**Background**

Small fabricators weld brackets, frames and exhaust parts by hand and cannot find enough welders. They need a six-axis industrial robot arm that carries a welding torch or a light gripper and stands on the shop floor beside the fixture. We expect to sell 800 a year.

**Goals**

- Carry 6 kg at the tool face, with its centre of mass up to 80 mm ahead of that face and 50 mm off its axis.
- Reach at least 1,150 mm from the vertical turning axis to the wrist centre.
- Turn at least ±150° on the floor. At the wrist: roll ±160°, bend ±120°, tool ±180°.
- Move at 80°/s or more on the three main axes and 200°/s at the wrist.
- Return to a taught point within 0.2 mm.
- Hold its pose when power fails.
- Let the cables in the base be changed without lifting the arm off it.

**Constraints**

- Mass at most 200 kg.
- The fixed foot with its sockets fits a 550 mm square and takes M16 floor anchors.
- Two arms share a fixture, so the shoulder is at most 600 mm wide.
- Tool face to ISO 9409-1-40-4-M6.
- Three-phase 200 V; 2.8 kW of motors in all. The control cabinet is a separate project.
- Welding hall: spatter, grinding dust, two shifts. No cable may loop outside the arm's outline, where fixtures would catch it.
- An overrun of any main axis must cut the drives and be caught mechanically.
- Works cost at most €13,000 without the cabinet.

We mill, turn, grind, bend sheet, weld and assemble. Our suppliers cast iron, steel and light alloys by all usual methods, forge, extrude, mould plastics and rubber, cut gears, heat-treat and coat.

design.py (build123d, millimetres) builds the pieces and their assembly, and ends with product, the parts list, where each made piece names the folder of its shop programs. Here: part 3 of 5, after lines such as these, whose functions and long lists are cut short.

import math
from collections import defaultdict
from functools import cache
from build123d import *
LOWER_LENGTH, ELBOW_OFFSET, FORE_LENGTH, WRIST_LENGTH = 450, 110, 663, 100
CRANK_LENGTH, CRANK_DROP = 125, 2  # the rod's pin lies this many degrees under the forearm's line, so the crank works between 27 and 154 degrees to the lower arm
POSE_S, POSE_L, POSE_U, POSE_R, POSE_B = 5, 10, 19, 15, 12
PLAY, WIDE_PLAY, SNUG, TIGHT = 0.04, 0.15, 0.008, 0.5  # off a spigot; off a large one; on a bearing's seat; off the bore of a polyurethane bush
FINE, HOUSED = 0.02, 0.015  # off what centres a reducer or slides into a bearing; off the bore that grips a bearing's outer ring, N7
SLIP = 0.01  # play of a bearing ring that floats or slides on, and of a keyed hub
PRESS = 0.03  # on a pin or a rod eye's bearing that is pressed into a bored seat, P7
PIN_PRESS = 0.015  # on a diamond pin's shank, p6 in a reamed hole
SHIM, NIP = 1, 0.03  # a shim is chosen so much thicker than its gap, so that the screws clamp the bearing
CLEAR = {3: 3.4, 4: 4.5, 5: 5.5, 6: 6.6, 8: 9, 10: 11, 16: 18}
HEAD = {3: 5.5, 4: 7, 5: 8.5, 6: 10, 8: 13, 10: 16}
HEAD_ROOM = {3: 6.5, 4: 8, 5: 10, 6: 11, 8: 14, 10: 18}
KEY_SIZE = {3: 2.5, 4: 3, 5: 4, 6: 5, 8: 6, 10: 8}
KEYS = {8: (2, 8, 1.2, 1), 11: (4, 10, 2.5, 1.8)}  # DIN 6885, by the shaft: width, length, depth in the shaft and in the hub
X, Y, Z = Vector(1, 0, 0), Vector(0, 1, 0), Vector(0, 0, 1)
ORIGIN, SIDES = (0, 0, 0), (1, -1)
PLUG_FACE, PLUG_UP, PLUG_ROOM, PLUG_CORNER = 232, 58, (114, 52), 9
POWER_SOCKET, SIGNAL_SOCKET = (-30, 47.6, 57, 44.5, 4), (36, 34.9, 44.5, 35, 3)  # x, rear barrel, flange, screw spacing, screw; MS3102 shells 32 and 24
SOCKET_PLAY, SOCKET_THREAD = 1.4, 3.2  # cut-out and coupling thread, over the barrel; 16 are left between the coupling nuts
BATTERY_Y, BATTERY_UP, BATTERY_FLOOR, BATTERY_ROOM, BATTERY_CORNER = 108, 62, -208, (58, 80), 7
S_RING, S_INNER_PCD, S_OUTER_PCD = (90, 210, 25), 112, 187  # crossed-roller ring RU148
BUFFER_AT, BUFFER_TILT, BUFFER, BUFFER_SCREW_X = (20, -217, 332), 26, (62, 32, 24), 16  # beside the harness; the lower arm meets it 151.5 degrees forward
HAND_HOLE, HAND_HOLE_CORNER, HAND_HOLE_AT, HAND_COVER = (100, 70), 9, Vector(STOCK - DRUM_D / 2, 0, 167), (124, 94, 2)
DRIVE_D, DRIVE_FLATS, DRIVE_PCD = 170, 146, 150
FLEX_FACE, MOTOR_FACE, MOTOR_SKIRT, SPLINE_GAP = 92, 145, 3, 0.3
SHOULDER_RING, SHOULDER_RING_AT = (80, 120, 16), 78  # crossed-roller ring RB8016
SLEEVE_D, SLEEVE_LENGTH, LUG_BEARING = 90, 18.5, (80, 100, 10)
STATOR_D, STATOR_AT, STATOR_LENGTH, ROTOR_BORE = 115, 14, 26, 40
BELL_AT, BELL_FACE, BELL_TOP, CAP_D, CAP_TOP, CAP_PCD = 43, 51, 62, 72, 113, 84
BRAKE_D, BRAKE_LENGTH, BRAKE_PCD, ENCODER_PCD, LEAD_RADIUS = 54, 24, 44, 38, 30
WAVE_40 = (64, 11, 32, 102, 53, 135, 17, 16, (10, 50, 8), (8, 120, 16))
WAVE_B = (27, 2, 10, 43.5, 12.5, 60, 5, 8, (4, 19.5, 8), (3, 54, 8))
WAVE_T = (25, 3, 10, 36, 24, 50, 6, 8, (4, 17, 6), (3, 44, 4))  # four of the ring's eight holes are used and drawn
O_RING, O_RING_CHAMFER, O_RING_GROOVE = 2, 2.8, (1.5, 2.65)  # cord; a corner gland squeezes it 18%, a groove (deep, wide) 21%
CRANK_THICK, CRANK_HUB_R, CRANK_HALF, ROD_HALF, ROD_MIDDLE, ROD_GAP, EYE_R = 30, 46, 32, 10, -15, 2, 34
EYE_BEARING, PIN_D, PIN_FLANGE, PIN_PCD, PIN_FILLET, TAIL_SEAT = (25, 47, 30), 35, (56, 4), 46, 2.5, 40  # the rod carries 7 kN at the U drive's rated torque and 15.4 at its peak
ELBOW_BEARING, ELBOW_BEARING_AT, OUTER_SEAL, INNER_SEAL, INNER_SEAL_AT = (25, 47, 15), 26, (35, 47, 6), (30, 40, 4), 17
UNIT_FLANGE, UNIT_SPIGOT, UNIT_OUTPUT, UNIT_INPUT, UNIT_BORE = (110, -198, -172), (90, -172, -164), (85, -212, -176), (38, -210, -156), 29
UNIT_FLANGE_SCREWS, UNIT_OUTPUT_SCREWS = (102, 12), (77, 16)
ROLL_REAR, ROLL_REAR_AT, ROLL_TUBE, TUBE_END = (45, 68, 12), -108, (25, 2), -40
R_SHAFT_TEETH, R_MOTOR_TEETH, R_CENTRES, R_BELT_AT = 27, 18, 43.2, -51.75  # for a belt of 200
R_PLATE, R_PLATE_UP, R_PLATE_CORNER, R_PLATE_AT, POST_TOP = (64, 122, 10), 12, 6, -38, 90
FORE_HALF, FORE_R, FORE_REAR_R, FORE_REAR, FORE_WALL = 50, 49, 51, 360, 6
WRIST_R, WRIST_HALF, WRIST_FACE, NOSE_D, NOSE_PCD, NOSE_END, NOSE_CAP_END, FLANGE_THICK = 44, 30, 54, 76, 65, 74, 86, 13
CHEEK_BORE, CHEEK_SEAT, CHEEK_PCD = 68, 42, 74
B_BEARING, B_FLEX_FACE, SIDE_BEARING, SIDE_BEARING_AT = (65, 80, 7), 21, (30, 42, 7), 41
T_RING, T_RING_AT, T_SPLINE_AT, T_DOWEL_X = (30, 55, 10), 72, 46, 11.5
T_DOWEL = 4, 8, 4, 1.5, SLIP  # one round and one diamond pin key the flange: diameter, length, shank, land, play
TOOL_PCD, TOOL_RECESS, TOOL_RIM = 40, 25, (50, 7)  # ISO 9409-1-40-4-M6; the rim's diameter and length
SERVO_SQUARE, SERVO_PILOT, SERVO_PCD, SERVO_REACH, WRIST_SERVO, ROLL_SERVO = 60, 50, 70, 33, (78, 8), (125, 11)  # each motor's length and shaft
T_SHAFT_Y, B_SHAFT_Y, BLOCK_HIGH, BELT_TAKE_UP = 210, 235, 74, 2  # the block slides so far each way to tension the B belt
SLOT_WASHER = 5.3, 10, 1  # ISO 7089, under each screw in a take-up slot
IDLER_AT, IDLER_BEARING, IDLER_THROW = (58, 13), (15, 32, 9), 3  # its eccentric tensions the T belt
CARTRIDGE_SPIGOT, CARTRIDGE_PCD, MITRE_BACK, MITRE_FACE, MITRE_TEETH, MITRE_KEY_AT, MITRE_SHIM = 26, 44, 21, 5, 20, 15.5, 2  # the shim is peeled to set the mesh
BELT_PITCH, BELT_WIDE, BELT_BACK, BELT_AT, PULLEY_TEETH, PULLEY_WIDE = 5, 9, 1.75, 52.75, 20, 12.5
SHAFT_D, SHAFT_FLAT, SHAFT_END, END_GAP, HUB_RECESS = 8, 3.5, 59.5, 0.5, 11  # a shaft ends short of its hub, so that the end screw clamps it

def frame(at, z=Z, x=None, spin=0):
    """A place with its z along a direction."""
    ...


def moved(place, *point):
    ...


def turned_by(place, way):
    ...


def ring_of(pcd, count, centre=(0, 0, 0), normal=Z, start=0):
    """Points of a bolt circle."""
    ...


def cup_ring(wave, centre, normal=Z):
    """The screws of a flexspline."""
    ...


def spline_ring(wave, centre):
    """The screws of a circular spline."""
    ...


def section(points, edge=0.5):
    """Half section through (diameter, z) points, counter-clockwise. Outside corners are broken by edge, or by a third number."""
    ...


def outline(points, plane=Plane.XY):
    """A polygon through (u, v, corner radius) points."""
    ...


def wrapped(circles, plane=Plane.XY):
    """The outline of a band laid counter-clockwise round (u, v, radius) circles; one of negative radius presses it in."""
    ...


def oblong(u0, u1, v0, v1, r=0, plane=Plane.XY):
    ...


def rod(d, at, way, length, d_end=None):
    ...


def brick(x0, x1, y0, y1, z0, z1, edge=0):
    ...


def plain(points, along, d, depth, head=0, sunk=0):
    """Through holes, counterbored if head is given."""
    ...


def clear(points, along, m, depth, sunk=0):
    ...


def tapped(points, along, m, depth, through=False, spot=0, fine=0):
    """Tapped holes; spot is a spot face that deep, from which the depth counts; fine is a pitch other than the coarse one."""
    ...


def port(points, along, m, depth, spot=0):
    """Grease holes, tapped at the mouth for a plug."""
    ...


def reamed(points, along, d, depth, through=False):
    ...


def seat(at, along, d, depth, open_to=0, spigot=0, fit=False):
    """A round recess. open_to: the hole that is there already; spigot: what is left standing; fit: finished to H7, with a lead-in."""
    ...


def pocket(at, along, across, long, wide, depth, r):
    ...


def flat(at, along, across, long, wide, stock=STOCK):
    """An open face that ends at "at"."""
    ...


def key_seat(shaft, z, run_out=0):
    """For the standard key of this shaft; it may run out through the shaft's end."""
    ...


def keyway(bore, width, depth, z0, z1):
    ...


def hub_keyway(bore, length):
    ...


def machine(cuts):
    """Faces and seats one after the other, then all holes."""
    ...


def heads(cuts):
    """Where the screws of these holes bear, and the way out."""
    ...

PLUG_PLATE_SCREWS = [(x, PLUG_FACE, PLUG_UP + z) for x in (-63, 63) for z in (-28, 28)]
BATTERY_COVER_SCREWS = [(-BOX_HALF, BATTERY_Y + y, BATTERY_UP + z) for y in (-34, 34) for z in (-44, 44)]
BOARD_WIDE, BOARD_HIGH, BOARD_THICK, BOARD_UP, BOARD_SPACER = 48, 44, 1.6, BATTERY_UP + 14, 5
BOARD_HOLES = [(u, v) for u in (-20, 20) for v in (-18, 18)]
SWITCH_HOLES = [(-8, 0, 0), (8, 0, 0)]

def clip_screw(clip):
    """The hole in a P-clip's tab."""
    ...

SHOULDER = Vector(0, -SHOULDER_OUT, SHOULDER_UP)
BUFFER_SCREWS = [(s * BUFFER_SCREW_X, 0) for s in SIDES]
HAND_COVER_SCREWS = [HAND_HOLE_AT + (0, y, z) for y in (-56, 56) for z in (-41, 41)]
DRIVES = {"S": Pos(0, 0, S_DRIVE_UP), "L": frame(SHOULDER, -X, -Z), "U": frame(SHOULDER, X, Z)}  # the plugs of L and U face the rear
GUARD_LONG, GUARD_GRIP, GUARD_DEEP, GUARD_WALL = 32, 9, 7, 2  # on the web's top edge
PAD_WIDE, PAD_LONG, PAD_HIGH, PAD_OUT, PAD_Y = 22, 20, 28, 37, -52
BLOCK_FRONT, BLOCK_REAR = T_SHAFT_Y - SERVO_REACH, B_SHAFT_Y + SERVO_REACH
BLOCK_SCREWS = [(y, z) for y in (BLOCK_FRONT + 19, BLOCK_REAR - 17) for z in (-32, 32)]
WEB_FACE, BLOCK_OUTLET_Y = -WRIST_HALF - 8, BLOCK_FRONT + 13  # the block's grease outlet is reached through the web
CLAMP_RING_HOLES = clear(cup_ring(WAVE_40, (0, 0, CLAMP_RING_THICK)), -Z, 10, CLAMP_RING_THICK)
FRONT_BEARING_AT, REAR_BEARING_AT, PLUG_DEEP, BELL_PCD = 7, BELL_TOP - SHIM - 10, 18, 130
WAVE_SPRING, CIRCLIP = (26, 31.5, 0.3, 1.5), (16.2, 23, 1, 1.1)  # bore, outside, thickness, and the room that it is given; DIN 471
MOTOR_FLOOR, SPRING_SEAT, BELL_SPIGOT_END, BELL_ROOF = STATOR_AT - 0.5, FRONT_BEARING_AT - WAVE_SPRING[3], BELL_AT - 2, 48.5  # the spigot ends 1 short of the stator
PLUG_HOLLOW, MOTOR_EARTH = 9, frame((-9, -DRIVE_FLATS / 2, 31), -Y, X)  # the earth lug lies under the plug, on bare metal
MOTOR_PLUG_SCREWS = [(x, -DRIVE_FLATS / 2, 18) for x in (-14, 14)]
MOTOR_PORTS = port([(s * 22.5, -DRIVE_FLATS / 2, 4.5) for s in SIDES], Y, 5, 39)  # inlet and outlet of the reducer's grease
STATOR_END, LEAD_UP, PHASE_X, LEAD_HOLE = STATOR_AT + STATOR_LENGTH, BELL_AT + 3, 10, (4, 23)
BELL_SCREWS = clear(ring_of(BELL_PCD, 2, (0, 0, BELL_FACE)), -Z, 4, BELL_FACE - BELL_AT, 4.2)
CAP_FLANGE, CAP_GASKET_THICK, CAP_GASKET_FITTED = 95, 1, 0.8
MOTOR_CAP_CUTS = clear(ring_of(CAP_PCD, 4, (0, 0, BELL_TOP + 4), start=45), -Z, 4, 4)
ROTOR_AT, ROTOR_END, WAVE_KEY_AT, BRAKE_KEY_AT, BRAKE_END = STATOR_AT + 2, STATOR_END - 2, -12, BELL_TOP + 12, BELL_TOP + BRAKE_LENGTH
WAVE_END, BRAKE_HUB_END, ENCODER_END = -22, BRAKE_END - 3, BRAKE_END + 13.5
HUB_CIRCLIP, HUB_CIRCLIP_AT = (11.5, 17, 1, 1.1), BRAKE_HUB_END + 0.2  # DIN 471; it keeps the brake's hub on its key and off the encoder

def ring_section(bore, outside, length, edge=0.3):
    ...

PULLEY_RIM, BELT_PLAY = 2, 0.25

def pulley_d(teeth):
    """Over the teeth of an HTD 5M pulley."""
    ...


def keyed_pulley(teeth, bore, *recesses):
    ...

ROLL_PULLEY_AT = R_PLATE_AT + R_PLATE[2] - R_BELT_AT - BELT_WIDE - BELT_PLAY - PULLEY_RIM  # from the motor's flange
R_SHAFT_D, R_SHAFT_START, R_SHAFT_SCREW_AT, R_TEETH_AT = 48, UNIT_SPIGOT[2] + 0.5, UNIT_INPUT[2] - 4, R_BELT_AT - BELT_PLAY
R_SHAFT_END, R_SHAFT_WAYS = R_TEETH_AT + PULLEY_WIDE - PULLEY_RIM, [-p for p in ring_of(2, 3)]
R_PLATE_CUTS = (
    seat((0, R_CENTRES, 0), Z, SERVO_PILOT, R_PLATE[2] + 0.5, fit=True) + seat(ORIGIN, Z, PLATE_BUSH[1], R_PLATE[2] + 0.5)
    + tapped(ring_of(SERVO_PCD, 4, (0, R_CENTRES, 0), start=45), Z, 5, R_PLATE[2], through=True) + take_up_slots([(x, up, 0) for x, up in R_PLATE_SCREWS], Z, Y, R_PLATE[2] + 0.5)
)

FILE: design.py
def make_roll_motor_plate():
    """It slides up in its slots to tension the R belt"""
    with BuildPart() as piece:
        with BuildSketch():
            with Locations((0, R_PLATE_UP)):
                RectangleRounded(*R_PLATE[:2], R_PLATE_CORNER)
        extrude(amount=R_PLATE[2])
        machine(R_PLATE_CUTS)
    return piece.part


# ================================================================ wrist drives; z runs outward from the forearm's middle or the bend axis
BLOCK_PORTS = port([(WRIST_HALF, B_SHAFT_Y + 15, 0)], -X, 6, 17) + port([(-WRIST_HALF, BLOCK_OUTLET_Y, 0)], X, 6, 17)  # inlet and outlet of the mitre gears' grease
BLOCK_CUTS = BLOCK_PORTS + seat((0, BLOCK_FRONT, 0), Y, SERVO_PILOT, 3.5, fit=True) + seat((0, BLOCK_REAR, 0), -Y, SERVO_PILOT, 3.5, fit=True) + tapped([(-WRIST_HALF, y, z) for y, z in BLOCK_SCREWS], X, 5, 10)
for side, end, shaft in ((1, BLOCK_FRONT, T_SHAFT_Y), (-1, BLOCK_REAR, B_SHAFT_Y)):
    BLOCK_CUTS += (
        seat((0, end + side * 3.5, 0), Y * side, 30, (BLOCK_REAR - BLOCK_FRONT) / 2 - 3) + tapped(ring_of(SERVO_PCD, 4, (0, end, 0), Y, 45), Y * side, 5, 12)
        + seat((side * WRIST_HALF, shaft, 0), X * -side, CARTRIDGE_SPIGOT, WRIST_HALF, fit=True) + tapped(ring_of(CARTRIDGE_PCD, 4, (side * WRIST_HALF, shaft, 0), X, 45), X * -side, 4, 9)
    )


def make_motor_block():
    with BuildPart() as piece:
        with Locations((0, (BLOCK_FRONT + BLOCK_REAR) / 2, 0)):
            Box(2 * WRIST_HALF, BLOCK_REAR - BLOCK_FRONT, BLOCK_HIGH)
        machine(BLOCK_CUTS)
    return piece.part


# Each wrist shaft has a collar between two bearings, and a lip seal runs on the collar. The inner bearing is pressed on the shaft and floats in the holder.
# The outer one is pressed into the holder, against its lip; the shaft slides into it, and the end screw clamps its inner ring.
SMALL_BEARING, SMALL_SEAL, B_INPUT_BEARING, B_INPUT_SEAL = (8, 16, 5), (10, 16, 4), (8, 19, 6), (12, 19, 3)  # 688 and 698
CROSS_BEARINGS, T_BEARINGS, B_BEARINGS = (MITRE_BACK + MITRE_SHIM, 43.5), (MITRE_BACK + MITRE_SHIM, 38), (34, 43.5)
SIDE_BEARING_END, SHIM_D = SIDE_BEARING_AT + SIDE_BEARING[2], 10.5  # shims and hubs bear on the inner rings only


def bearing_bore(size, bearings, lip, mouth):
    """From the holder's lip to its mouth."""
    (_, d, wide), (first, second) = size, bearings
    return [(d - 3, lip), (d - 3, second + wide), (d - SNUG, second + wide), (d - SNUG, first + wide + 1, 0), (d + SLIP, first + wide + 0.5, 0), (d + SLIP, mouth)]


CARTRIDGE_CUTS = clear(ring_of(CARTRIDGE_PCD, 4, (0, 0, WRIST_HALF + 5), start=45), -Z, 4, 5)
CARTRIDGE_SECTION = section([
    (CARTRIDGE_SPIGOT - PLAY, MITRE_BACK + 1), (CARTRIDGE_SPIGOT - PLAY, WRIST_HALF), (54, WRIST_HALF), (54, WRIST_HALF + 5), (34, WRIST_HALF + 5), (34, SIDE_BEARING_AT), (SIDE_BEARING[0] + SNUG, SIDE_BEARING_AT),
    (SIDE_BEARING[0] + SNUG, FORE_HALF), *bearing_bore(SMALL_BEARING, CROSS_BEARINGS, FORE_HALF, MITRE_BACK + 1)])


def make_cartridge():
    with BuildPart() as piece:
        revolve(CARTRIDGE_SECTION, Axis.Z)
        machine(CARTRIDGE_CUTS)
    return piece.part


def shaft_section(start, bearings, end, wide=SMALL_BEARING[2], collar=SMALL_SEAL[0]):
    """A wrist shaft"""
    free, journal, (first, second) = SHAFT_D - SLIP, SHAFT_D + SNUG, bearings
    return section([(0, start), (free, start), (free, first - 0.5, 0), (journal, first, 0), (journal, first + wide), (collar, first + wide), (collar, second), (free, second), (free, end), (0, end)], 0.4)


def shaft_flat(z0, z1):
    """For the D-shaped bore of a wave generator."""
    return flat((SHAFT_FLAT, 0, (z0 + z1) / 2), -X, Y, SHAFT_D, z1 - z0, SHAFT_D / 2 - SHAFT_FLAT)


def end_threads(start, end):
    return tapped([(0, 0, start)], Z, 3, 8) + tapped([(0, 0, end)], -Z, 3, 8)


B_SPLINE_END, T_FLEX_FACE = B_FLEX_FACE + WAVE_B[4], T_SPLINE_AT + WAVE_T[4]
B_WAVE_HUB, T_WAVE_HUB = B_BEARINGS[0] - B_SPLINE_END, T_SPLINE_AT - T_BEARINGS[1] - SMALL_BEARING[2]  # the wave generators' hubs reach the bearings
B_SHAFT_START, T_SHAFT_END, MITRE_SHAFT_START = B_SPLINE_END - WAVE_B[6] + END_GAP, T_SPLINE_AT + WAVE_T[6] - END_GAP, 8
PULLEY_KEY_AT = SHAFT_END - KEYS[SHAFT_D][1] / 2
MITRE_SEAT, PULLEY_SEAT = key_seat(SHAFT_D, MITRE_KEY_AT), key_seat(SHAFT_D, PULLEY_KEY_AT, run_out=2)
CROSS_SHAFT_SECTION, CROSS_SHAFT_CUTS = shaft_section(MITRE_SHAFT_START, CROSS_BEARINGS, SHAFT_END), MITRE_SEAT + PULLEY_SEAT + end_threads(MITRE_SHAFT_START, SHAFT_END)
B_SHAFT_SECTION = shaft_section(B_SHAFT_START, B_BEARINGS, SHAFT_END, B_INPUT_BEARING[2], B_INPUT_SEAL[0])
B_SHAFT_CUTS = shaft_flat(B_SHAFT_START - 1, B_BEARINGS[0]) + PULLEY_SEAT + end_threads(B_SHAFT_START, SHAFT_END)
T_SHAFT_SECTION, T_SHAFT_CUTS = shaft_section(MITRE_SHAFT_START, T_BEARINGS, T_SHAFT_END), MITRE_SEAT + shaft_flat(T_SPLINE_AT - T_WAVE_HUB, T_SHAFT_END + 1) + end_threads(MITRE_SHAFT_START, T_SHAFT_END)


def make_cross_shaft():
    with BuildPart() as piece:
        revolve(CROSS_SHAFT_SECTION, Axis.Z)
        machine(CROSS_SHAFT_CUTS)
    return piece.part


def make_b_input_shaft():
    with BuildPart() as piece:
        revolve(B_SHAFT_SECTION, Axis.Z)
        machine(B_SHAFT_CUTS)
    return piece.part


def make_t_input_shaft():
    with BuildPart() as piece:
        revolve(T_SHAFT_SECTION, Axis.Z)
        machine(T_SHAFT_CUTS)
    return piece.part


# The rims of a belt's two pulleys lie on opposite sides: inward on the cross shafts, outward at the wrist
RIM_IN, RIM_OUT, HUB_END = BELT_AT - BELT_PLAY - PULLEY_RIM, BELT_AT + BELT_WIDE + BELT_PLAY + PULLEY_RIM, SHAFT_END + END_GAP
CROSS_PULLEY, WRIST_PULLEY = (PULLEY_TEETH, SHAFT_D, 0, RIM_IN + PULLEY_WIDE - HUB_END), (PULLEY_TEETH, SHAFT_D, RIM_OUT - HUB_END, 0)
T_SPACER = RIM_OUT - PULLEY_WIDE - CROSS_BEARINGS[1] - SMALL_BEARING[2]


def make_pulley():
    return keyed_pulley(*CROSS_PULLEY)


def make_wrist_pulley():
    return keyed_pulley(*WRIST_PULLEY)


IDLER_END = BELT_AT + IDLER_BEARING[2] + 0.25
IDLER_HOLE = clear([(IDLER_THROW, 0, IDLER_END)], -Z, 4, IDLER_END - FORE_HALF)
IDLER_CUTS = IDLER_HOLE + plain([(-4, 0, IDLER_END)], -Z, 3, IDLER_END - FORE_HALF)  # a pin in the small hole turns it
IDLER_SECTION = section([(0, FORE_HALF), (19, FORE_HALF), (19, BELT_AT), (IDLER_BEARING[0] - FINE, BELT_AT), (IDLER_BEARING[0] - FINE, IDLER_END), (0, IDLER_END)], 0.3)

def make_idler_eccentric():
    with BuildPart() as piece:
        revolve(IDLER_SECTION, Axis.Z)
        machine(IDLER_CUTS)
    return piece.part


CHEEK_HOLES = clear(ring_of(CHEEK_PCD, 6, (0, 0, CHEEK_SEAT + 4)), -Z, 3, 4)
CHEEK_FLANGE = [(CHEEK_BORE - PLAY, CHEEK_SEAT), (79.5, CHEEK_SEAT), (79.5, CHEEK_SEAT + 4)]
B_CARRIER_END, B_HOUSING_SPIGOT, B_HOUSING_PCD, B_HOUSING_LIP = CHEEK_SEAT + 4, 44, 54, B_BEARINGS[1] + B_INPUT_BEARING[2]  # the wave generator passes through the spigot's bore
B_CARRIER_CUTS = CHEEK_HOLES + tapped(spline_ring(WAVE_B, (0, 0, B_SPLINE_END)), Z, 3, 7) + tapped(ring_of(B_HOUSING_PCD, 4, (0, 0, B_CARRIER_END)), -Z, 3, 7)
B_CARRIER_SECTION = section([
    (WAVE_B[5], WRIST_HALF - B_BEARING[2]), (B_BEARING[0] - FINE, WRIST_HALF - B_BEARING[2]), (B_BEARING[0] - FINE, WRIST_HALF), (CHEEK_BORE - PLAY, WRIST_HALF), *CHEEK_FLANGE,
    (B_HOUSING_SPIGOT, B_CARRIER_END), (B_HOUSING_SPIGOT, B_SPLINE_END + 1), (46, B_SPLINE_END + 1), (46, B_SPLINE_END), (WAVE_B[5], B_SPLINE_END)], 0.3)
B_HOUSING_CUTS = clear(ring_of(B_HOUSING_PCD, 4, (0, 0, B_CARRIER_END + 3)), -Z, 3, 3)
B_HOUSING_SECTION = section([
    (B_HOUSING_SPIGOT - FINE, B_SPLINE_END + 1), (B_HOUSING_SPIGOT - FINE, B_CARRIER_END), (61, B_CARRIER_END), (61, B_CARRIER_END + 3),
    (28, B_CARRIER_END + 3), (28, B_HOUSING_LIP + 1.5), *bearing_bore(B_INPUT_BEARING, B_BEARINGS, B_HOUSING_LIP + 1.5, B_SPLINE_END + 1)], 0.3)
SIDE_CAP_SECTION = section([(SIDE_BEARING[1], CHEEK_SEAT - 2), (CHEEK_BORE - PLAY, CHEEK_SEAT - 2), *CHEEK_FLANGE, (52, CHEEK_SEAT + 4), (52, FORE_HALF), (38, FORE_HALF), (38, SIDE_BEARING_END), (SIDE_BEARING[1], SIDE_BEARING_END)], 0.3)
T_CARRIER_CUTS = clear(spline_ring(WAVE_T, (0, 0, T_SPLINE_AT)), -Z, 3, 4)
T_CARRIER_SECTION = section([
    (23.5, MITRE_BACK + 1), (23.5, T_SPLINE_AT - 4), (WAVE_T[5] - PLAY, T_SPLINE_AT - 4), (WAVE_T[5] - PLAY, T_SPLINE_AT), (38, T_SPLINE_AT), (38, T_SPLINE_AT - 1.5),
    *bearing_bore(SMALL_BEARING, T_BEARINGS, T_SPLINE_AT - 1.5, MITRE_BACK + 1)], 0.3)


def make_b_carrier():
    with BuildPart() as piece:
        revolve(B_CARRIER_SECTION, Axis.Z)
        machine(B_CARRIER_CUTS)
    return piece.part


def make_b_input_housing():
    with BuildPart() as piece:
        revolve(B_HOUSING_SECTION, Axis.Z)
        machine(B_HOUSING_CUTS)
    return piece.part


def make_side_bearing_cap():
    with BuildPart() as piece:
        revolve(SIDE_CAP_SECTION, Axis.Z)
        machine(CHEEK_HOLES)
    return piece.part


def make_t_carrier():
    with BuildPart() as piece:
        revolve(T_CARRIER_SECTION, Axis.Z)
        machine(T_CARRIER_CUTS)
    return piece.part


T_RING_END, TOOL_BACK = T_RING_AT + T_RING[2], WRIST_LENGTH - FLANGE_THICK
T_JOINT_FACE, TOOL_SCREW_AT = T_RING_END - 2, WRIST_LENGTH - 12
NOSE_PORTS = [cut for way in (Y, -X) for cut in tapped([way * NOSE_D / 2 + Z * (WRIST_FACE + 8)], -way, 5, 13, through=True)]  # inlet and outlet of the T reducer's grease, on top and on the far side
NOSE_CUTS = clear(ring_of(NOSE_PCD, 4, (0, 0, NOSE_END), start=45), -Z, 4, NOSE_END - WRIST_FACE) + NOSE_PORTS
NOSE_SECTION = section([(51, WRIST_FACE - 3.5), (56 - PLAY, WRIST_FACE - 3.5), (56 - PLAY, WRIST_FACE), (NOSE_D, WRIST_FACE, 1.5), (NOSE_D, NOSE_END, 1), (T_RING[1], NOSE_END), (T_RING[1], T_RING_AT), (51, T_RING_AT)])
NOSE_CAP_AT = NOSE_END + 0.2  # short of the nose, so that the screws clamp the bearing's split outer ring
NOSE_CAP_CUTS = clear(ring_of(NOSE_PCD, 4, (0, 0, NOSE_CAP_END), start=45), -Z, 4, NOSE_CAP_END - NOSE_CAP_AT, 4.5)
NOSE_CAP_SECTION = section([(T_RING[1], NOSE_CAP_AT), (NOSE_D, NOSE_CAP_AT, 1), (NOSE_D, NOSE_CAP_END), (46, NOSE_CAP_END), (46, T_RING_END), (T_RING[1], T_RING_END)])
T_DOWELS = [(0, s * T_DOWEL_X, T_JOINT_FACE) for s in SIDES]
T_HUB_CUTS = tapped(cup_ring(WAVE_T, (0, 0, T_FLEX_FACE)), Z, 4, 6.2) + tapped([(0, 0, T_JOINT_FACE)], -Z, 6, T_JOINT_FACE - T_FLEX_FACE + 2, through=True) + reamed(T_DOWELS, -Z, T_DOWEL[0], 4.5)
T_HUB_SECTION = section([(0, T_FLEX_FACE - 2), (WAVE_T[2] - PLAY, T_FLEX_FACE - 2), (WAVE_T[2] - PLAY, T_FLEX_FACE), (36, T_FLEX_FACE), (36, T_RING_AT), (T_RING[0] - PLAY / 2, T_RING_AT), (T_RING[0] - PLAY / 2, T_JOINT_FACE - 0.2), (0, T_JOINT_FACE - 0.2)], 0.3)  # short of the flange, so that the screw clamps the bearing
TOOL_FLANGE_CUTS = tapped(ring_of(TOOL_PCD, 4, (0, 0, WRIST_LENGTH), start=45), -Z, 6, FLANGE_THICK, through=True) + reamed([(0, TOOL_PCD / 2, WRIST_LENGTH)], -Z, 6, 7) + reamed(T_DOWELS, Z, T_DOWEL[0], 4.5)  # ISO 9409-1-40-4-M6
TOOL_FLANGE_SECTION = section([
    (CLEAR[6], T_JOINT_FACE), (T_RING[0] - PLAY, T_JOINT_FACE), (T_RING[0] - PLAY, T_RING_END), (33.5, T_RING_END), (33.5, TOOL_BACK), (NOSE_D, TOOL_BACK, 1), (NOSE_D, WRIST_LENGTH - TOOL_RIM[1], 1.5),
    (TOOL_RIM[0] - FINE, WRIST_LENGTH - TOOL_RIM[1]), (TOOL_RIM[0] - FINE, WRIST_LENGTH, 1),
    (TOOL_RECESS, WRIST_LENGTH), (TOOL_RECESS, WRIST_LENGTH - 6), (HEAD_ROOM[6], WRIST_LENGTH - 6), (HEAD_ROOM[6], TOOL_SCREW_AT), (CLEAR[6], TOOL_SCREW_AT)])


def make_wrist_nose():
    with BuildPart() as piece:
        revolve(NOSE_SECTION, Axis.Z)
        machine(NOSE_CUTS)
    return piece.part


def make_nose_cap():
    with BuildPart() as piece:
        revolve(NOSE_CAP_SECTION, Axis.Z)
        machine(NOSE_CAP_CUTS)
    return piece.part


def make_t_hub():
    with BuildPart() as piece:
        revolve(T_HUB_SECTION, Axis.Z)
        machine(T_HUB_CUTS)
    return piece.part


def make_tool_flange():
    with BuildPart() as piece:
        revolve(TOOL_FLANGE_SECTION, Axis.Z)
        machine(TOOL_FLANGE_CUTS)
    return piece.part


# ================================================================ plates and board
PLUG_PLATE, BATTERY_COVER, SOCKETS = (138, 72, 3), (80, 100, 2), (POWER_SOCKET, SIGNAL_SOCKET)


def socket_screws(socket, x, z):
    return [(x + u * socket[3] / 2, v * socket[3] / 2, z) for u in SIDES for v in SIDES]


PLUG_GASKET_HOLES = [(x, z - PLUG_UP, CLEAR[5]) for x, _, z in PLUG_PLATE_SCREWS]
PLUG_PLATE_HOLES = PLUG_GASKET_HOLES + [(x, 0, shell + SOCKET_PLAY) for x, shell, *_ in SOCKETS]
PLUG_PLATE_CUTS = [cut for socket in SOCKETS for cut in tapped(socket_screws(socket, socket[0], PLUG_PLATE[2]), -Z, socket[4], PLUG_PLATE[2], through=True)]
BATTERY_COVER_HOLES = [(y - BATTERY_Y, z - BATTERY_UP, CLEAR[4]) for _, y, z in BATTERY_COVER_SCREWS]
HAND_COVER_HOLES = [(y, z - HAND_HOLE_AT.Z, CLEAR[4]) for _, y, z in HAND_COVER_SCREWS]
PLATE_CORNER, GASKET_THICK, GASKET_FITTED = 4, 1.5, 1.25


def plate(size, holes, cuts=()):
    with BuildPart() as piece:
        with BuildSketch():
            RectangleRounded(size[0], size[1], PLATE_CORNER)
            for u, v, d in holes:
                with Locations((u, v)):
                    Circle(d / 2, mode=Mode.SUBTRACT)
        extrude(amount=size[2])
        machine(cuts)
    return piece.part


def make_connector_plate():
    return plate(PLUG_PLATE, PLUG_PLATE_HOLES, PLUG_PLATE_CUTS)


def make_connector_gasket():
    return plate((*PLUG_PLATE[:2], GASKET_THICK), PLUG_GASKET_HOLES, pocket(ORIGIN, Z, X, *PLUG_ROOM, GASKET_THICK, PLUG_CORNER))


def make_battery_cover():
    return plate(BATTERY_COVER, BATTERY_COVER_HOLES)


def make_battery_gasket():
    return plate((*BATTERY_COVER[:2], GASKET_THICK), BATTERY_COVER_HOLES, pocket((0, 0, 0), Z, X, *BATTERY_ROOM, GASKET_THICK, BATTERY_CORNER))


def make_drum_cover():
    return plate(HAND_COVER, HAND_COVER_HOLES)


def make_drum_gasket():
    return plate((*HAND_COVER[:2], GASKET_THICK), HAND_COVER_HOLES, pocket(ORIGIN, Z, X, *HAND_HOLE, GASKET_THICK, HAND_HOLE_CORNER))


def make_battery_board():
    return plate((BOARD_WIDE, BOARD_HIGH, BOARD_THICK), [(u, v, 3.2) for u, v in BOARD_HOLES])


# ================================================================ bought parts, to their catalogue sizes
def turned(sketch, cuts=(), less=()):
    with BuildPart() as piece:
        revolve(sketch, Axis.Z)
        machine(cuts)
        for solid in less:
            add(solid, mode=Mode.SUBTRACT)
    return piece.part


def make_ring(bore, outside, length, edge=0.3):
    return turned(ring_section(bore, outside, length, edge))


def hexagon(flats, z, high):
    return Solid.extrude(outline([tuple(p)[:2] for p in ring_of(flats / math.cos(math.pi / 6), 6)], Plane.XY.offset(z)), Z * high)


def make_cap_screw(m, length):
    return turned(section([(0, -length), (m, -length, min(0.12 * m, 0.6)), (m, 0), (HEAD[m], 0, 0), (HEAD[m], m, 0.1 * m), (0, m)]), less=[hexagon(KEY_SIZE[m], 0.45 * m, m)])


def make_button_screw(m, length):
    head, high = (1.9 if m < 6 else 1.75) * m, 0.55 * m
    return turned(section([(0, -length), (m, -length, 0.12 * m), (m, 0), (head, 0), (head, 0.15 * high), (0.9 * head, 0.4 * high), (0.6 * head, 0.85 * high), (0.42 * head, high), (0, high)], 0), less=[hexagon(0.6 * m, 0.25 * m, m)])


def make_set_screw(m, length):
    return turned(section([(0, -length), (m, -length, 0.12 * m), (m, 0, 0), (0, 0)]), less=[hexagon(m / 2, -0.39 * length, length)])


def make_nut(m, flats, high, collar=0):
    with BuildPart() as piece:
        add(hexagon(flats, 0, high))
        revolve(section([(m, 0, 0), (1.16 * flats, 0, 1), (1.16 * flats, high, 1), (m, high, 0)]), Axis.Z, mode=Mode.INTERSECT)
        if collar:
            revolve(section([(m, high, 0), (flats - 1, high, 0), (flats - 1, high + collar, 1), (m, high + collar, 0)]), Axis.Z)
    return piece.part


def make_o_ring(bore):
    with BuildPart() as piece:
        Torus((bore + O_RING) / 2, O_RING / 2)
    return piece.part


def make_earth_lug():
    with BuildPart() as piece:
        add([rod(10, (0, 0, 0), Z, 1), brick(0, 9, -2.5, 2.5, 0, 1), brick(8, 16, -2.5, 2.5, 0, 5, 1)])
        add(rod(5.3, (0, 0, 0), Z, 1), mode=Mode.SUBTRACT)
    return piece.part


def make_pin(d, start, end, edge=0.4):
    return turned(section([(0, start), (d, start), (d, end), (0, end)], edge))


def make_dowel(d, length):
    return make_pin(d, 0, length, d / 10)


def make_diamond_pin(d, length, shank, land, play):
    """The round shank lies under z = 0. The head bears on two lands toward +y and -y, and is relieved along x."""
    with BuildPart() as piece:
        revolve(section([(0, -shank), (d + PIN_PRESS, -shank, d / 10), (d + PIN_PRESS, 0, 0), (d - play, 0), (d - play, length - shank, d / 10), (0, length - shank)]), Axis.Z)
        with BuildSketch():
            Circle(d)
            Polygon((0.4 * d, 0), (land / 2, d / 2), (-land / 2, d / 2), (-0.4 * d, 0), (-land / 2, -d / 2), (land / 2, -d / 2), align=None, mode=Mode.SUBTRACT)
        extrude(amount=length, mode=Mode.SUBTRACT)
    return piece.part


def make_key(width, length):
    """Parallel key, DIN 6885 A; it stands on x = 0."""
    with BuildPart() as piece:
        with BuildSketch(Plane.YZ):
            SlotOverall(length, width, rotation=90)
        extrude(amount=width)
    return piece.part


# Bearings: catalogue name, (bore, outside, width), grams; the small ones are stock sizes
BEARINGS = {
    "688": ("BEARING 688", SMALL_BEARING, 0), "698": ("BEARING 698", B_INPUT_BEARING, 0), "6002": ("BEARING 6002", IDLER_BEARING, 0), "6003": ("BEARING 6003", (17, 35, 10), 0), "6804": ("BEARING 6804", (20, 32, 7), 0),
    "6806": ("ball bearing 6806-2RS 30x42x7", SIDE_BEARING, 26), "6713": ("ball bearing 6713-2RS 65x80x7", B_BEARING, 70), "6816": ("ball bearing 6816-2RS 80x100x10", LUG_BEARING, 150),
    "6909": ("ball bearing 6909-2RZ 45x68x12", ROLL_REAR, 130), "32005": ("tapered roller bearing 32005 25x47x15", ELBOW_BEARING, 115),
    "NNF5005": ("sealed double-row cylindrical roller bearing NNF 5005 25x47x30, static rating 65 kN", EYE_BEARING, 240),
    "RB3010": ("crossed roller bearing RB3010UU 30x55x10", T_RING, 120), "RB8016": ("crossed roller bearing RB8016 80x120x16", SHOULDER_RING, 700), "RU148": ("crossed roller bearing RU148XUU 90x210x25", S_RING, 4900),
}
S_RING_HOLES = {"inner": clear(ring_of(S_INNER_PCD, 12, (0, 0, S_RING[2]), start=15), -Z, 8, S_RING[2], 8.6), "outer": clear(ring_of(S_OUTER_PCD, 12), Z, 8, S_RING[2], 8.6)}


def make_bearing(kind, ring):
    _, (bore, outside, width), grams = BEARINGS[kind]
    split = bore + (outside - bore) * (0.495 if grams else 0.32)
    sketch = ring_section(bore, split, width) if ring == "inner" else ring_section(split + 0.4, outside, width)
    return turned(sketch, S_RING_HOLES[ring] if kind == "RU148" else ())


def make_eye_bearing(ring):
    """The outer ring's middle rib lies between the rows, so the bearing locates both ways."""
    bore, outside, width = EYE_BEARING
    wall, race, half = (bore, bore + 11, 3.05) if ring == "inner" else (outside, bore + 11.4, 3)
    rib = [(race, width / 2 - half), (race - 3, width / 2 - half), (race - 3, width / 2 + half), (race, width / 2 + half)]
    points = [(wall, 0), (race, 0), *rib, (race, width), (wall, width)]
    return turned(section(points if ring == "inner" else points[::-1], 0.3))


def make_seal(bore, outside, width):
    """Radial shaft seal, DIN 3760: the lip faces +z."""
    wall = min(0.3 * (outside - bore), 3)
    return turned(section([(bore + 3, 0), (outside, 0), (outside, width), (outside - wall, width), (outside - wall, 1.5), (bore + wall + 1, 1.5), (bore + wall, width - 1), (bore, width - 1), (bore, width - 2)], 0))


def cup_holes(wave):
    return clear(cup_ring(wave, (0, 0, wave[1])), -Z, wave[8][0], wave[1])


def spline_holes(wave):
    z, way = (wave[4], -Z) if wave is WAVE_40 else (wave[4] - wave[6], Z)
    return clear(spline_ring(wave, (0, 0, z)), way, wave[9][0], wave[6])


def make_flexspline(wave):
    """The boss stands on z = 0 and the cup opens upward; the teeth are left undrawn."""
    boss, high, pilot, cup, length = wave[:5]
    return turned(section([(pilot, 0), (boss - FINE, 0), (boss - FINE, high - 0.8), (cup, high - 0.8), (cup, length - 0.5), (cup - 1.6, length - 0.5), (cup - 1.6, high), (pilot, high)], 0.3), cup_holes(wave))


def make_circular_spline(wave):
    cup, length, outside, width = wave[3:7]
    return turned(section([(cup + 0.3, length - width), (outside - FINE, length - width), (outside - FINE, length), (cup + 0.3, length)]), spline_holes(wave))


def make_wave_generator(wave, hub=0):
    cup, length, _, width, bore = wave[3:8]
    if wave is WAVE_40:
        low, high, rim = length + WAVE_END, length - 2, cup - 2
        sketch = section([(bore, low), (32, low), (32, low + 7), (rim - 26, low + 7), (rim - 26, low + 3), (rim, low + 3), (rim, high), (bore, high)])
        return turned(sketch, less=[keyway(bore, 5, 2.3, low, high)])
    sketch = section([(0, length - width), (cup - 2, length - width), (cup - 2, length), (SHIM_D, length), (SHIM_D, length + hub), (0, length + hub)], 0.3)
    return turned(sketch, less=[rod(bore + PLAY / 2, (0, 0, 0), Z, length + hub) & brick(-5, SHAFT_FLAT + PLAY / 2, -5, 5, 0, length + hub)])


UNIT_OUTPUT_CUTS = tapped(ring_of(*UNIT_OUTPUT_SCREWS, (0, 0, UNIT_OUTPUT[1])), Z, 4, 7.5)
UNIT_INPUT_CUTS = [cut for way in R_SHAFT_WAYS for cut in tapped([Z * R_SHAFT_SCREW_AT - way * UNIT_INPUT[0] / 2], way, 3, (UNIT_INPUT[0] - UNIT_BORE) / 2 + 0.5, through=True)]


def make_unit_case():
    (flange, front, back), (spigot, _, end), (output, _, floor), bore = UNIT_FLANGE, UNIT_SPIGOT, UNIT_OUTPUT, UNIT_INPUT[0] + 0.4
    sketch = section([(output + 0.4, front), (flange, front), (flange, back), (spigot - FINE, back), (spigot - FINE, end), (bore, end), (bore, floor + 0.4), (output + 0.4, floor + 0.4)])
    return turned(sketch, clear(ring_of(*UNIT_FLANGE_SCREWS, (0, 0, front)), Z, 4, back - front))


def make_unit_ring(bore, size, cuts):
    d, start, end = size
    return turned(section([(bore, start), (d - FINE, start), (d - FINE, end), (bore, end)]), cuts)


def make_stator():
    return turned(section([(72, STATOR_AT), (STATOR_D - PLAY, STATOR_AT), (STATOR_D - PLAY, STATOR_END), (72, STATOR_END)]))


def make_rotor():
    return turned(section([(ROTOR_BORE, ROTOR_AT), (71, ROTOR_AT), (71, ROTOR_END), (ROTOR_BORE, ROTOR_END)]))


BRAKE_HOLES = clear(ring_of(BRAKE_PCD, 3, (0, 0, BRAKE_END), start=90), -Z, 4, BRAKE_LENGTH, 5)
BRAKE_CUTS = BRAKE_HOLES + tapped(ring_of(ENCODER_PCD, 2, (0, 0, BRAKE_END)), -Z, 3, 8)
ENCODER_HOLES = clear(ring_of(ENCODER_PCD, 2, (0, 0, BRAKE_END + 18)), -Z, 3, 18, 4)
MOTOR_PLUG_HOLES = clear([(x, y - PLUG_DEEP, z) for x, y, z in MOTOR_PLUG_SCREWS], Y, 4, PLUG_DEEP, 8)


def make_brake():
    return turned(section([(28, BELL_TOP), (BRAKE_D, BELL_TOP), (BRAKE_D, BRAKE_END), (22.4, BRAKE_END), (22.4, BELL_TOP + 2), (28, BELL_TOP + 2)]), BRAKE_CUTS)


def make_brake_hub():
    return turned(section([(12, BELL_TOP + 4), (22, BELL_TOP + 4), (22, BRAKE_HUB_END), (12, BRAKE_HUB_END)]), less=[keyway(12, 4, 1.8, BELL_TOP, BRAKE_END)])


def make_encoder():
    return turned(section([(14.4, BRAKE_END), (46, BRAKE_END), (46, BRAKE_END + 18), (14.4, BRAKE_END + 18)]), ENCODER_HOLES)


def make_encoder_hub():
    return turned(section([(8, BRAKE_END + 2), (14, BRAKE_END + 2), (14, BRAKE_END + 16), (CLEAR[4], BRAKE_END + 16), (CLEAR[4], ENCODER_END + 0.5), (8, ENCODER_END + 0.5)], 0.3))


def make_motor_plug():
    with BuildPart() as piece:
        add(brick(-21, 21, -DRIVE_FLATS / 2 - PLUG_DEEP, -DRIVE_FLATS / 2, 10, BELL_FACE - 0.5, 2))
        add(brick(-17, 17, -DRIVE_FLATS / 2 - PLUG_HOLLOW, 0, 24, BELL_FACE - 2.5), mode=Mode.SUBTRACT)
        machine(MOTOR_PLUG_HOLES)
    return piece.part


def make_wave_spring():
    """Its crests reach 0.1 into the bearing and the housing."""
    bore, outside, thick, room = WAVE_SPRING
    pitch, low, high = (bore + outside) / 8, -0.1, room + 0.1 - thick
    with BuildPart() as piece:
        with BuildSketch(Plane.XZ):
            with BuildLine():
                under, over = (Spline([(k * pitch, up + (low if k % 2 else high)) for k in range(-3, 4)], tangents=[(1, 0), (1, 0)]) for up in (0, thick))
                Line(under @ 0, over @ 0)
                Line(under @ 1, over @ 1)
            make_face()
        extrude(amount=outside, both=True)
        revolve(section([(bore, -1), (outside, -1), (outside, room + 1), (bore, room + 1)], 0), Axis.Z, mode=Mode.INTERSECT)
    return piece.part


def make_circlip(size):
    return turned(ring_section(*size[:3], 0), less=[brick(0, size[1], -1.5, 1.5, 0, size[2])])


SERVO_HOLES = clear(ring_of(SERVO_PCD, 4, (0, 0, -6), start=45), Z, 5, 6)
SERVO_PLUG_X, SERVO_PLUG_HALF, SERVO_PLUG, SERVO_SHOULDER = SERVO_SQUARE / 2 + 13, 19, (14, 36), 3
# The motors' shafts: shoulder, key, end, and the thread in the end
WRIST_SERVO_SHAFT = SERVO_REACH - MITRE_BACK - MITRE_SHIM, SERVO_REACH - MITRE_KEY_AT, SERVO_REACH - MITRE_SHAFT_START, 3
ROLL_SERVO_SHAFT = ROLL_PULLEY_AT, ROLL_PULLEY_AT + (PULLEY_WIDE - END_GAP) / 2, ROLL_PULLEY_AT + PULLEY_WIDE - END_GAP, 4


def make_servo(length, shaft):
    """Flange on z = 0, shaft toward +z; the plug sits on its +x side."""
    half = SERVO_SQUARE / 2
    with BuildPart() as piece:
        with BuildSketch():
            RectangleRounded(SERVO_SQUARE, SERVO_SQUARE, 4)
        extrude(amount=-length)
        add([brick(x * 19.5, x * 31, y * 19.5, y * 31, -6, -length) for x in SIDES for y in SIDES], mode=Mode.SUBTRACT)
        add([rod(SERVO_PILOT - PLAY, (0, 0, 0), Z, 3), brick(half - 2, SERVO_PLUG_X, -SERVO_PLUG_HALF, SERVO_PLUG_HALF, -SERVO_PLUG[0], -SERVO_PLUG[1], 1.5)])
        add(rod(shaft + SERVO_SHOULDER + 0.4, (0, 0, -length + 20), Z, length), mode=Mode.SUBTRACT)
        add(rod(30, (0, 0, -length + 20), Z, length - 30), mode=Mode.SUBTRACT)
        machine(SERVO_HOLES)
    return piece.part


def servo_thread(end, m):
    return tapped([(0, 0, end)], -Z, m, 2.5 * m + 0.5)


def make_servo_rotor(length, shaft, shoulder, key_at, end, m):
    d, neck = shaft - SLIP, shaft + SERVO_SHOULDER
    sketch = section([(0, 20.2 - length), (29.6, 20.2 - length), (29.6, -10.2), (neck, -10.2), (neck, shoulder), (d, shoulder), (d, end), (0, end)], 0.3)
    return turned(sketch, key_seat(shaft, key_at) + servo_thread(end, m))


def tooth_gap(module, teeth, backlash):
    """One gap of a 20 degree involute wheel, about +x: the flank from root to past the tip as (radius, angle)."""
    pitch, involute = module * teeth / 2, lambda a: math.tan(a) - a
    base, root = pitch * math.cos(math.radians(20)), pitch - 1.25 * module
    half = (math.pi * module + backlash) / 4 / pitch - involute(math.radians(20))
    radii = [root + (pitch + 1.2 * module - root) * k / 6 for k in range(7)]
    return [(r, half + involute(math.acos(min(base / r, 1)))) for r in radii]


MITRE_CONE = MITRE_TEETH / math.sqrt(2)
MITRE_TOE = (1 - MITRE_FACE / MITRE_CONE) * (MITRE_CONE + 1.6) / math.sqrt(2)


def make_mitre():
    """Stock mitre gear, module 1, with its keyway; the cones' apex is the origin, and a gap lies toward +x."""
    lean, cone = math.sqrt(0.5), MITRE_CONE
    on_cone = lambda out, f: (2 * f * lean * (cone + out), f * lean * (cone - out))
    toe = 1 - MITRE_FACE / cone
    blank = section([(SHAFT_D, MITRE_TOE), on_cone(-1.6, toe), on_cone(1, toe), on_cone(1, 1), on_cone(-2.6, 1), (16, on_cone(-2.6, 1)[1] + 0.2), (16, MITRE_BACK), (SHAFT_D, MITRE_BACK)], 0)
    flank = tooth_gap(1, MITRE_TEETH / lean, 0.25)[::2]
    heel = [(r * math.cos(a) - cone, s * r * math.sin(a)) for s in SIDES for r, a in flank[::s]]
    wires = [Wire.make_polygon([Vector(lean * (cone + out), side, lean * (cone - out)) * f for out, side in heel]) for f in (toe - 0.1, 1.1)]
    gap = Solid.make_loft(wires, ruled=True)
    return turned(blank, less=[hub_keyway(SHAFT_D, MITRE_BACK), *(gap.moved(Rot(0, 0, 360 * k / MITRE_TEETH)) for k in range(MITRE_TEETH))])


def wheel(u, v, teeth=PULLEY_TEETH):
    return u, v, pulley_d(teeth) / 2


def make_belt(*wheels):
    """HTD 5M round (u, v, radius) wheels; one of negative radius runs on its back. The teeth are drawn on the straight runs."""
    outside, inside, roots = (wrapped([(u, v, r + out - BELT_BACK * (r < 0)) for u, v, r in wheels]) for out in (BELT_BACK, 0, -0.4))
    with BuildPart() as piece:
        with BuildSketch():
            add(outside)
            add(inside, mode=Mode.SUBTRACT)
            with Locations([run @ (on / run.length) for run in roots.edges().filter_by(GeomType.LINE) for on in range(15, int(run.length) - 12, BELT_PITCH)]):
                Circle(1.5)
        extrude(amount=BELT_WIDE)
    return piece.part


SWITCH_SCREWS = clear([(x, y, 8) for x, y, _ in SWITCH_HOLES], -Z, 3, 8, 3.5)
PAD_SCREW = clear([(0, 0, PAD_HIGH)], -Z, 5, PAD_HIGH, PAD_HIGH - 8.5)
BUFFER_HOLES = clear([(u, v, BUFFER[2]) for u, v in BUFFER_SCREWS], -Z, 6, BUFFER[2], BUFFER[2] - 8)


def socket_holes(socket):
    return clear(socket_screws(socket, 0, 3), -Z, socket[4], 3)


def make_socket(socket, *rings):
    """Round panel socket with its key; rings: (circle, count, diameter) of its pins."""
    _, shell, flange, *_ = socket
    with BuildPart() as piece:
        with BuildSketch():
            RectangleRounded(flange, flange, 4)
        extrude(amount=3)
        revolve(section([(0, -14), (shell, -14), (shell, 3), (shell + SOCKET_THREAD, 3), (shell + SOCKET_THREAD, 20), (shell - 2, 20), (shell - 2, 8), (0, 8)]), Axis.Z)
        add([brick(-1.5, 1.5, shell / 2 - 3, shell / 2, 7, 18), *(rod(d, p, Z, 9) for pcd, count, d in rings for p in ring_of(pcd, count, (0, 0, 7)))])
        machine(socket_holes(socket))
    return piece.part


def make_switch():
    with BuildPart() as piece:
        add(brick(-15, 15, -6, 6, 0, 8, 0.8))
        machine(SWITCH_SCREWS)
    return piece.part


def in_clip(place, clip):
    """Where what a P-clip holds lies; it runs along x."""
    return place * Pos(0, 0, clip[0] / 2 + clip[2])


def make_clip(clip):
    bore, wide, band, m, reach, drawn = clip
    outside, inside = (oblong(-r - drawn / 2, r + drawn / 2, bore / 2 + band - r, bore / 2 + band + r, r, Plane.YZ) for r in (bore / 2 + band, bore / 2))
    with BuildPart() as piece:
        extrude(outside, wide / 2, both=True)
        add(brick(-wide / 2, wide / 2, -reach - m - 1, 0, 0, 1.5))
        extrude(inside, wide / 2, both=True, mode=Mode.SUBTRACT)
        machine(clip_screw(clip))
    return piece.part


def make_bush(bore, d, long):
    """Its flange lies under z = 0, and its mouth is rounded."""
    inner, outer = bore / 2, (d + PRESS) / 2
    return turned(outline([(inner, -3, 3), (d / 2 + 1.5, -3, 0.5), (d / 2 + 1.5, 0), (outer, 0), (outer, long, 0.5), (inner, long, 1.5)], Plane.XZ))


def make_edge_guard():
    """It runs along x, and the edge that it covers lies under z = 0."""
    half = GUARD_GRIP / 2
    with BuildPart() as piece:
        extrude(outline([(-half - GUARD_WALL, -GUARD_DEEP, 1), (half + GUARD_WALL, -GUARD_DEEP, 1), (half + GUARD_WALL, 4, 6), (-half - GUARD_WALL, 4, 6)], Plane.YZ), GUARD_LONG / 2, both=True)
        extrude(oblong(-half, half, -GUARD_DEEP, 0, 0, Plane.YZ), GUARD_LONG / 2, both=True, mode=Mode.SUBTRACT)
    return piece.part


def make_pad(size, corner, holes):
    with BuildPart() as piece:
        with BuildSketch():
            RectangleRounded(size[0], size[1], corner)
        extrude(amount=size[2])
        fillet(piece.faces().sort_by(Axis.Z)[-1].edges(), 1)
        machine(holes)
    return piece.part


# ================================================================ where the links stand
BASE, TURRET = Rot(0, 0, -POSE_S), Location()
LOWER = Pos(SHOULDER) * Rot(-POSE_L, 0, 0)
CRANK = Pos(SHOULDER) * Rot(-POSE_U - CRANK_DROP, 0, 0)
ROD = Pos(moved(CRANK, ROD_MIDDLE, CRANK_LENGTH, 0)) * Rot(-POSE_L, 0, 0)
UPPER = Pos(moved(LOWER, 0, 0, LOWER_LENGTH)) * Rot(-POSE_U, 0, 0)
FORE = UPPER * Pos(0, -FORE_LENGTH, ELBOW_OFFSET) * Rot(0, -POSE_R, 0)
WRIST = FORE * Rot(POSE_B, 0, 0)
ROLL, ROLLED = UPPER * frame((0, 0, ELBOW_OFFSET), Y), FORE * frame((0, FORE_LENGTH, 0), Y)
NOSE = WRIST * frame(ORIGIN, -Y)
MOTORS = {axis: place * Pos(0, 0, MOTOR_FACE) for axis, place in DRIVES.items()}
R_PLATE_PLACE = UPPER * frame((0, R_PLATE_AT + R_PLATE[2], ELBOW_OFFSET), -Y)
R_MOTOR = R_PLATE_PLACE * Pos(0, R_CENTRES, 0)

T_MOTOR, B_MOTOR = FORE * frame((0, BLOCK_FRONT, 0), Y, X), FORE * frame((0, BLOCK_REAR, 0), -Y, X)
IDLER = FORE * frame((0, *IDLER_AT), X)
PLUG_PLATE_PLACE = BASE * frame((0, PLUG_FACE + GASKET_FITTED, PLUG_UP), Y)
HALF_TOOTH = 180 / MITRE_TEETH

# ================================================================ assembly, in the order of the bench
PLACES, BODIES, JOINS, ORDER = defaultdict(list), defaultdict(list), [], []


def copy(piece, place, body):
    PLACES[piece].append(place)
    BODIES[body].append(f"{piece}-{len(PLACES[piece])}")
    return BODIES[body][-1]


def put(steps, names, way=None, travel=150):
    steps.append({"put": names if isinstance(names, list) else [names]} | ({"from": [round(v, 6) for v in way], "travel": travel} if way else {}))
    return names


def group(name, steps):
    ORDER.append({"group": name, "steps": steps})
    return "@" + name


def out_of(place):
    return turned_by(place, Z)


def screws(steps, size, place, seats, body, standard="ISO4762"):
    """Screws whose heads bear at (point, way out) seats."""
    piece = {"ISO4762": "Cap screw ", "ISO7380": "Button screw ", "ISO4026": "Set screw "}[standard] + size
    names = [copy(piece, place * frame(at, way), body) for at, way in seats]
    return put(steps, names, turned_by(place, seats[0][1]), int(size.split("x")[1]) + 5)


def slot_screws(steps, size, place, seats, body):
    """Each has a washer, which bridges the slot."""
    put(steps, [copy("Washer M5", place * frame(at, way), body) for at, way in seats], turned_by(place, seats[0][1]), 20)
    screws(steps, size, place, [(at + way * SLOT_WASHER[2], way) for at, way in seats], body)


def facing(points, way):
    return [(Vector(p), way) for p in points]


def bearing(steps, kind, place, inner, outer, way, travel=150, on=None, into=None):
    """Both rings at once; on and into are the shaft and the housing that take them with a press."""
    rings = [copy(f"Bearing {kind} inner", place, inner), copy(f"Bearing {kind} outer", place, outer)]
    JOINS.extend([ring, mate, "press"] for ring, mate in zip(rings, (on, into)) if mate)
    return put(steps, rings, way, travel)


def pressed(steps, piece, place, body, mate, way, travel=60):
    name = put(steps, copy(piece, place, body), way, travel)
    JOINS.append([name, mate, "press"])
    return name


def bonded(steps, piece, place, body, mate, way, travel=60):
    """A slip fit with retaining compound."""
    JOINS.append([put(steps, copy(piece, place, body), way, travel), mate, "glue"])


def key(steps, size, place, floor, z, body, shaft, way=X):
    return pressed(steps, "Key " + size, place * Pos(floor, 0, z), body, shaft, turned_by(place, way), 20)


def standard_key(steps, d, place, z, body, shaft, way=X):
    width, length, deep, _ = KEYS[d]
    key(steps, f"{width}x{length}", place, d / 2 - deep, z, body, shaft, way)


def plugs(steps, size, place, ports, body):
    """Set screws, a little under the surface."""
    for cut in ports:
        screws(steps, size, place, [(cut["at"] + cut["along"] * 0.6, -cut["along"])], body, "ISO4026")


def large_motor(axis):
    """The flat 800 W motor of S, L and U, with the wave generator on its shaft."""
    at, rotor, steps, shaft_steps = MOTORS[axis], axis + " rotor", [], []
    up, reducer = out_of(at), "S" if axis == "S" else "Shoulder"
    shaft = put(shaft_steps, copy("Motor shaft", at, rotor))
    bonded(shaft_steps, "Rotor", at, rotor, shaft, -up, 80)
    housing = put(steps, copy("Motor housing", at, "turret"))
    pressed(steps, "Seal 20", at * Pos(0, 0, SPLINE_GAP + 4) * FLIP, "turret", housing, -up)
    screws(steps, "M5x6", at, heads(MOTOR_PORTS), "turret", "ISO7380")
    bearing(shaft_steps, "6804", at * Pos(0, 0, FRONT_BEARING_AT), rotor, "turret", -up, 60, on=shaft)
    bell = put(shaft_steps, copy("End bell", at, "turret"), up, 80)
    pressed(shaft_steps, "Lead sleeve", at * frame((PHASE_X, -DRIVE_FLATS / 2 - 2, LEAD_UP), Y), "turret", bell, turned_by(at, -Y), 30)
    bearing(shaft_steps, "6003", at * Pos(0, 0, REAR_BEARING_AT), rotor, "turret", up, 80, on=shaft)
    JOINS.append([put(shaft_steps, copy("Circlip 17", at * Pos(0, 0, REAR_BEARING_AT + 10), rotor), up, 50), shaft, "snap"])
    bonded(steps, "Stator", at, "turret", housing, up)
    put(steps, copy("Wave spring", at * Pos(0, 0, SPRING_SEAT), "turret"), up, 50)
    put(steps, group(axis + " motor shaft", shaft_steps), up)
    screws(steps, "M4x12", at, heads(BELL_SCREWS), "turret")
    put(steps, copy("Shim 28", at * Pos(0, 0, BELL_TOP - SHIM), "turret"), up, 50)
    key(steps, "4x14", at, 3.5, BRAKE_KEY_AT, rotor, shaft)
    put(steps, [copy("Brake", at, "turret"), copy("Brake hub", at, rotor)], up, 60)
    screws(steps, "M4x25", at, heads(BRAKE_HOLES), "turret")
    JOINS.append([put(steps, copy("Circlip 12", at * Pos(0, 0, HUB_CIRCLIP_AT), rotor), up, 30), shaft, "snap"])
    put(steps, [copy("Encoder", at, "turret"), copy("Encoder hub", at, rotor)], up, 40)
    screws(steps, "M4x10", at, [((0, 0, BRAKE_END + 16), Z)], rotor)
    screws(steps, "M3x20", at, heads(ENCODER_HOLES), "turret")
    put(steps, copy("Cap gasket", at * Pos(0, 0, BELL_TOP), "turret"), up, 60)
    put(steps, copy("Motor cap", at * Pos(0, 0, CAP_GASKET_FITTED), "turret"), up, 60)
    screws(steps, "M4x10", at * Pos(0, 0, CAP_GASKET_FITTED), heads(MOTOR_CAP_CUTS), "turret")
    earth_lug(steps, at * MOTOR_EARTH, "turret", "M5x8", 30)
    put(steps, copy("Motor plug", at, "turret"), turned_by(at, -Y), 30)
    screws(steps, "M4x16", at, heads(MOTOR_PLUG_HOLES), "turret")
    key(steps, "5x16", at, 5, WAVE_KEY_AT, rotor, shaft)
    put(steps, copy(reducer + " wave generator", at * Pos(0, 0, -WAVE_40[4]), rotor), -up, 40)
    shaft_end(steps, 6, at * Pos(0, 0, WAVE_END), rotor)
    return group(axis + " motor", steps)


END_WASHERS = {3: ((3.2, 10, 1), "M3x8", "ISO7380"), 4: ((4.3, 15, 1), "M4x10", "ISO7380"), 6: ((6.4, 18, 1.6), "M6x12", "ISO4762"), 8: ((8.4, 30, 2), "M8x20", "ISO7380")}
FLIP = Rot(180, 0, 0)


def shaft_end(steps, m, place, body):
    """Washer and screw on a shaft that ends toward -z."""
    (_, _, thick), size, standard = END_WASHERS[m]
    put(steps, copy(f"End washer M{m}", place * Pos(0, 0, -thick), body), -out_of(place), 20)
    screws(steps, size, place, [((0, 0, -thick), -Z)], body, standard)


def flexspline(reducer, place, body, size, travel):
    ring = place * Pos(0, 0, WAVE_40[1])
    put(ORDER, copy(reducer + " flexspline", place, body), out_of(place), travel)
    put(ORDER, copy("Clamp ring", ring, body), out_of(place), travel + 10)
    screws(ORDER, size, ring, heads(CLAMP_RING_HOLES), body)
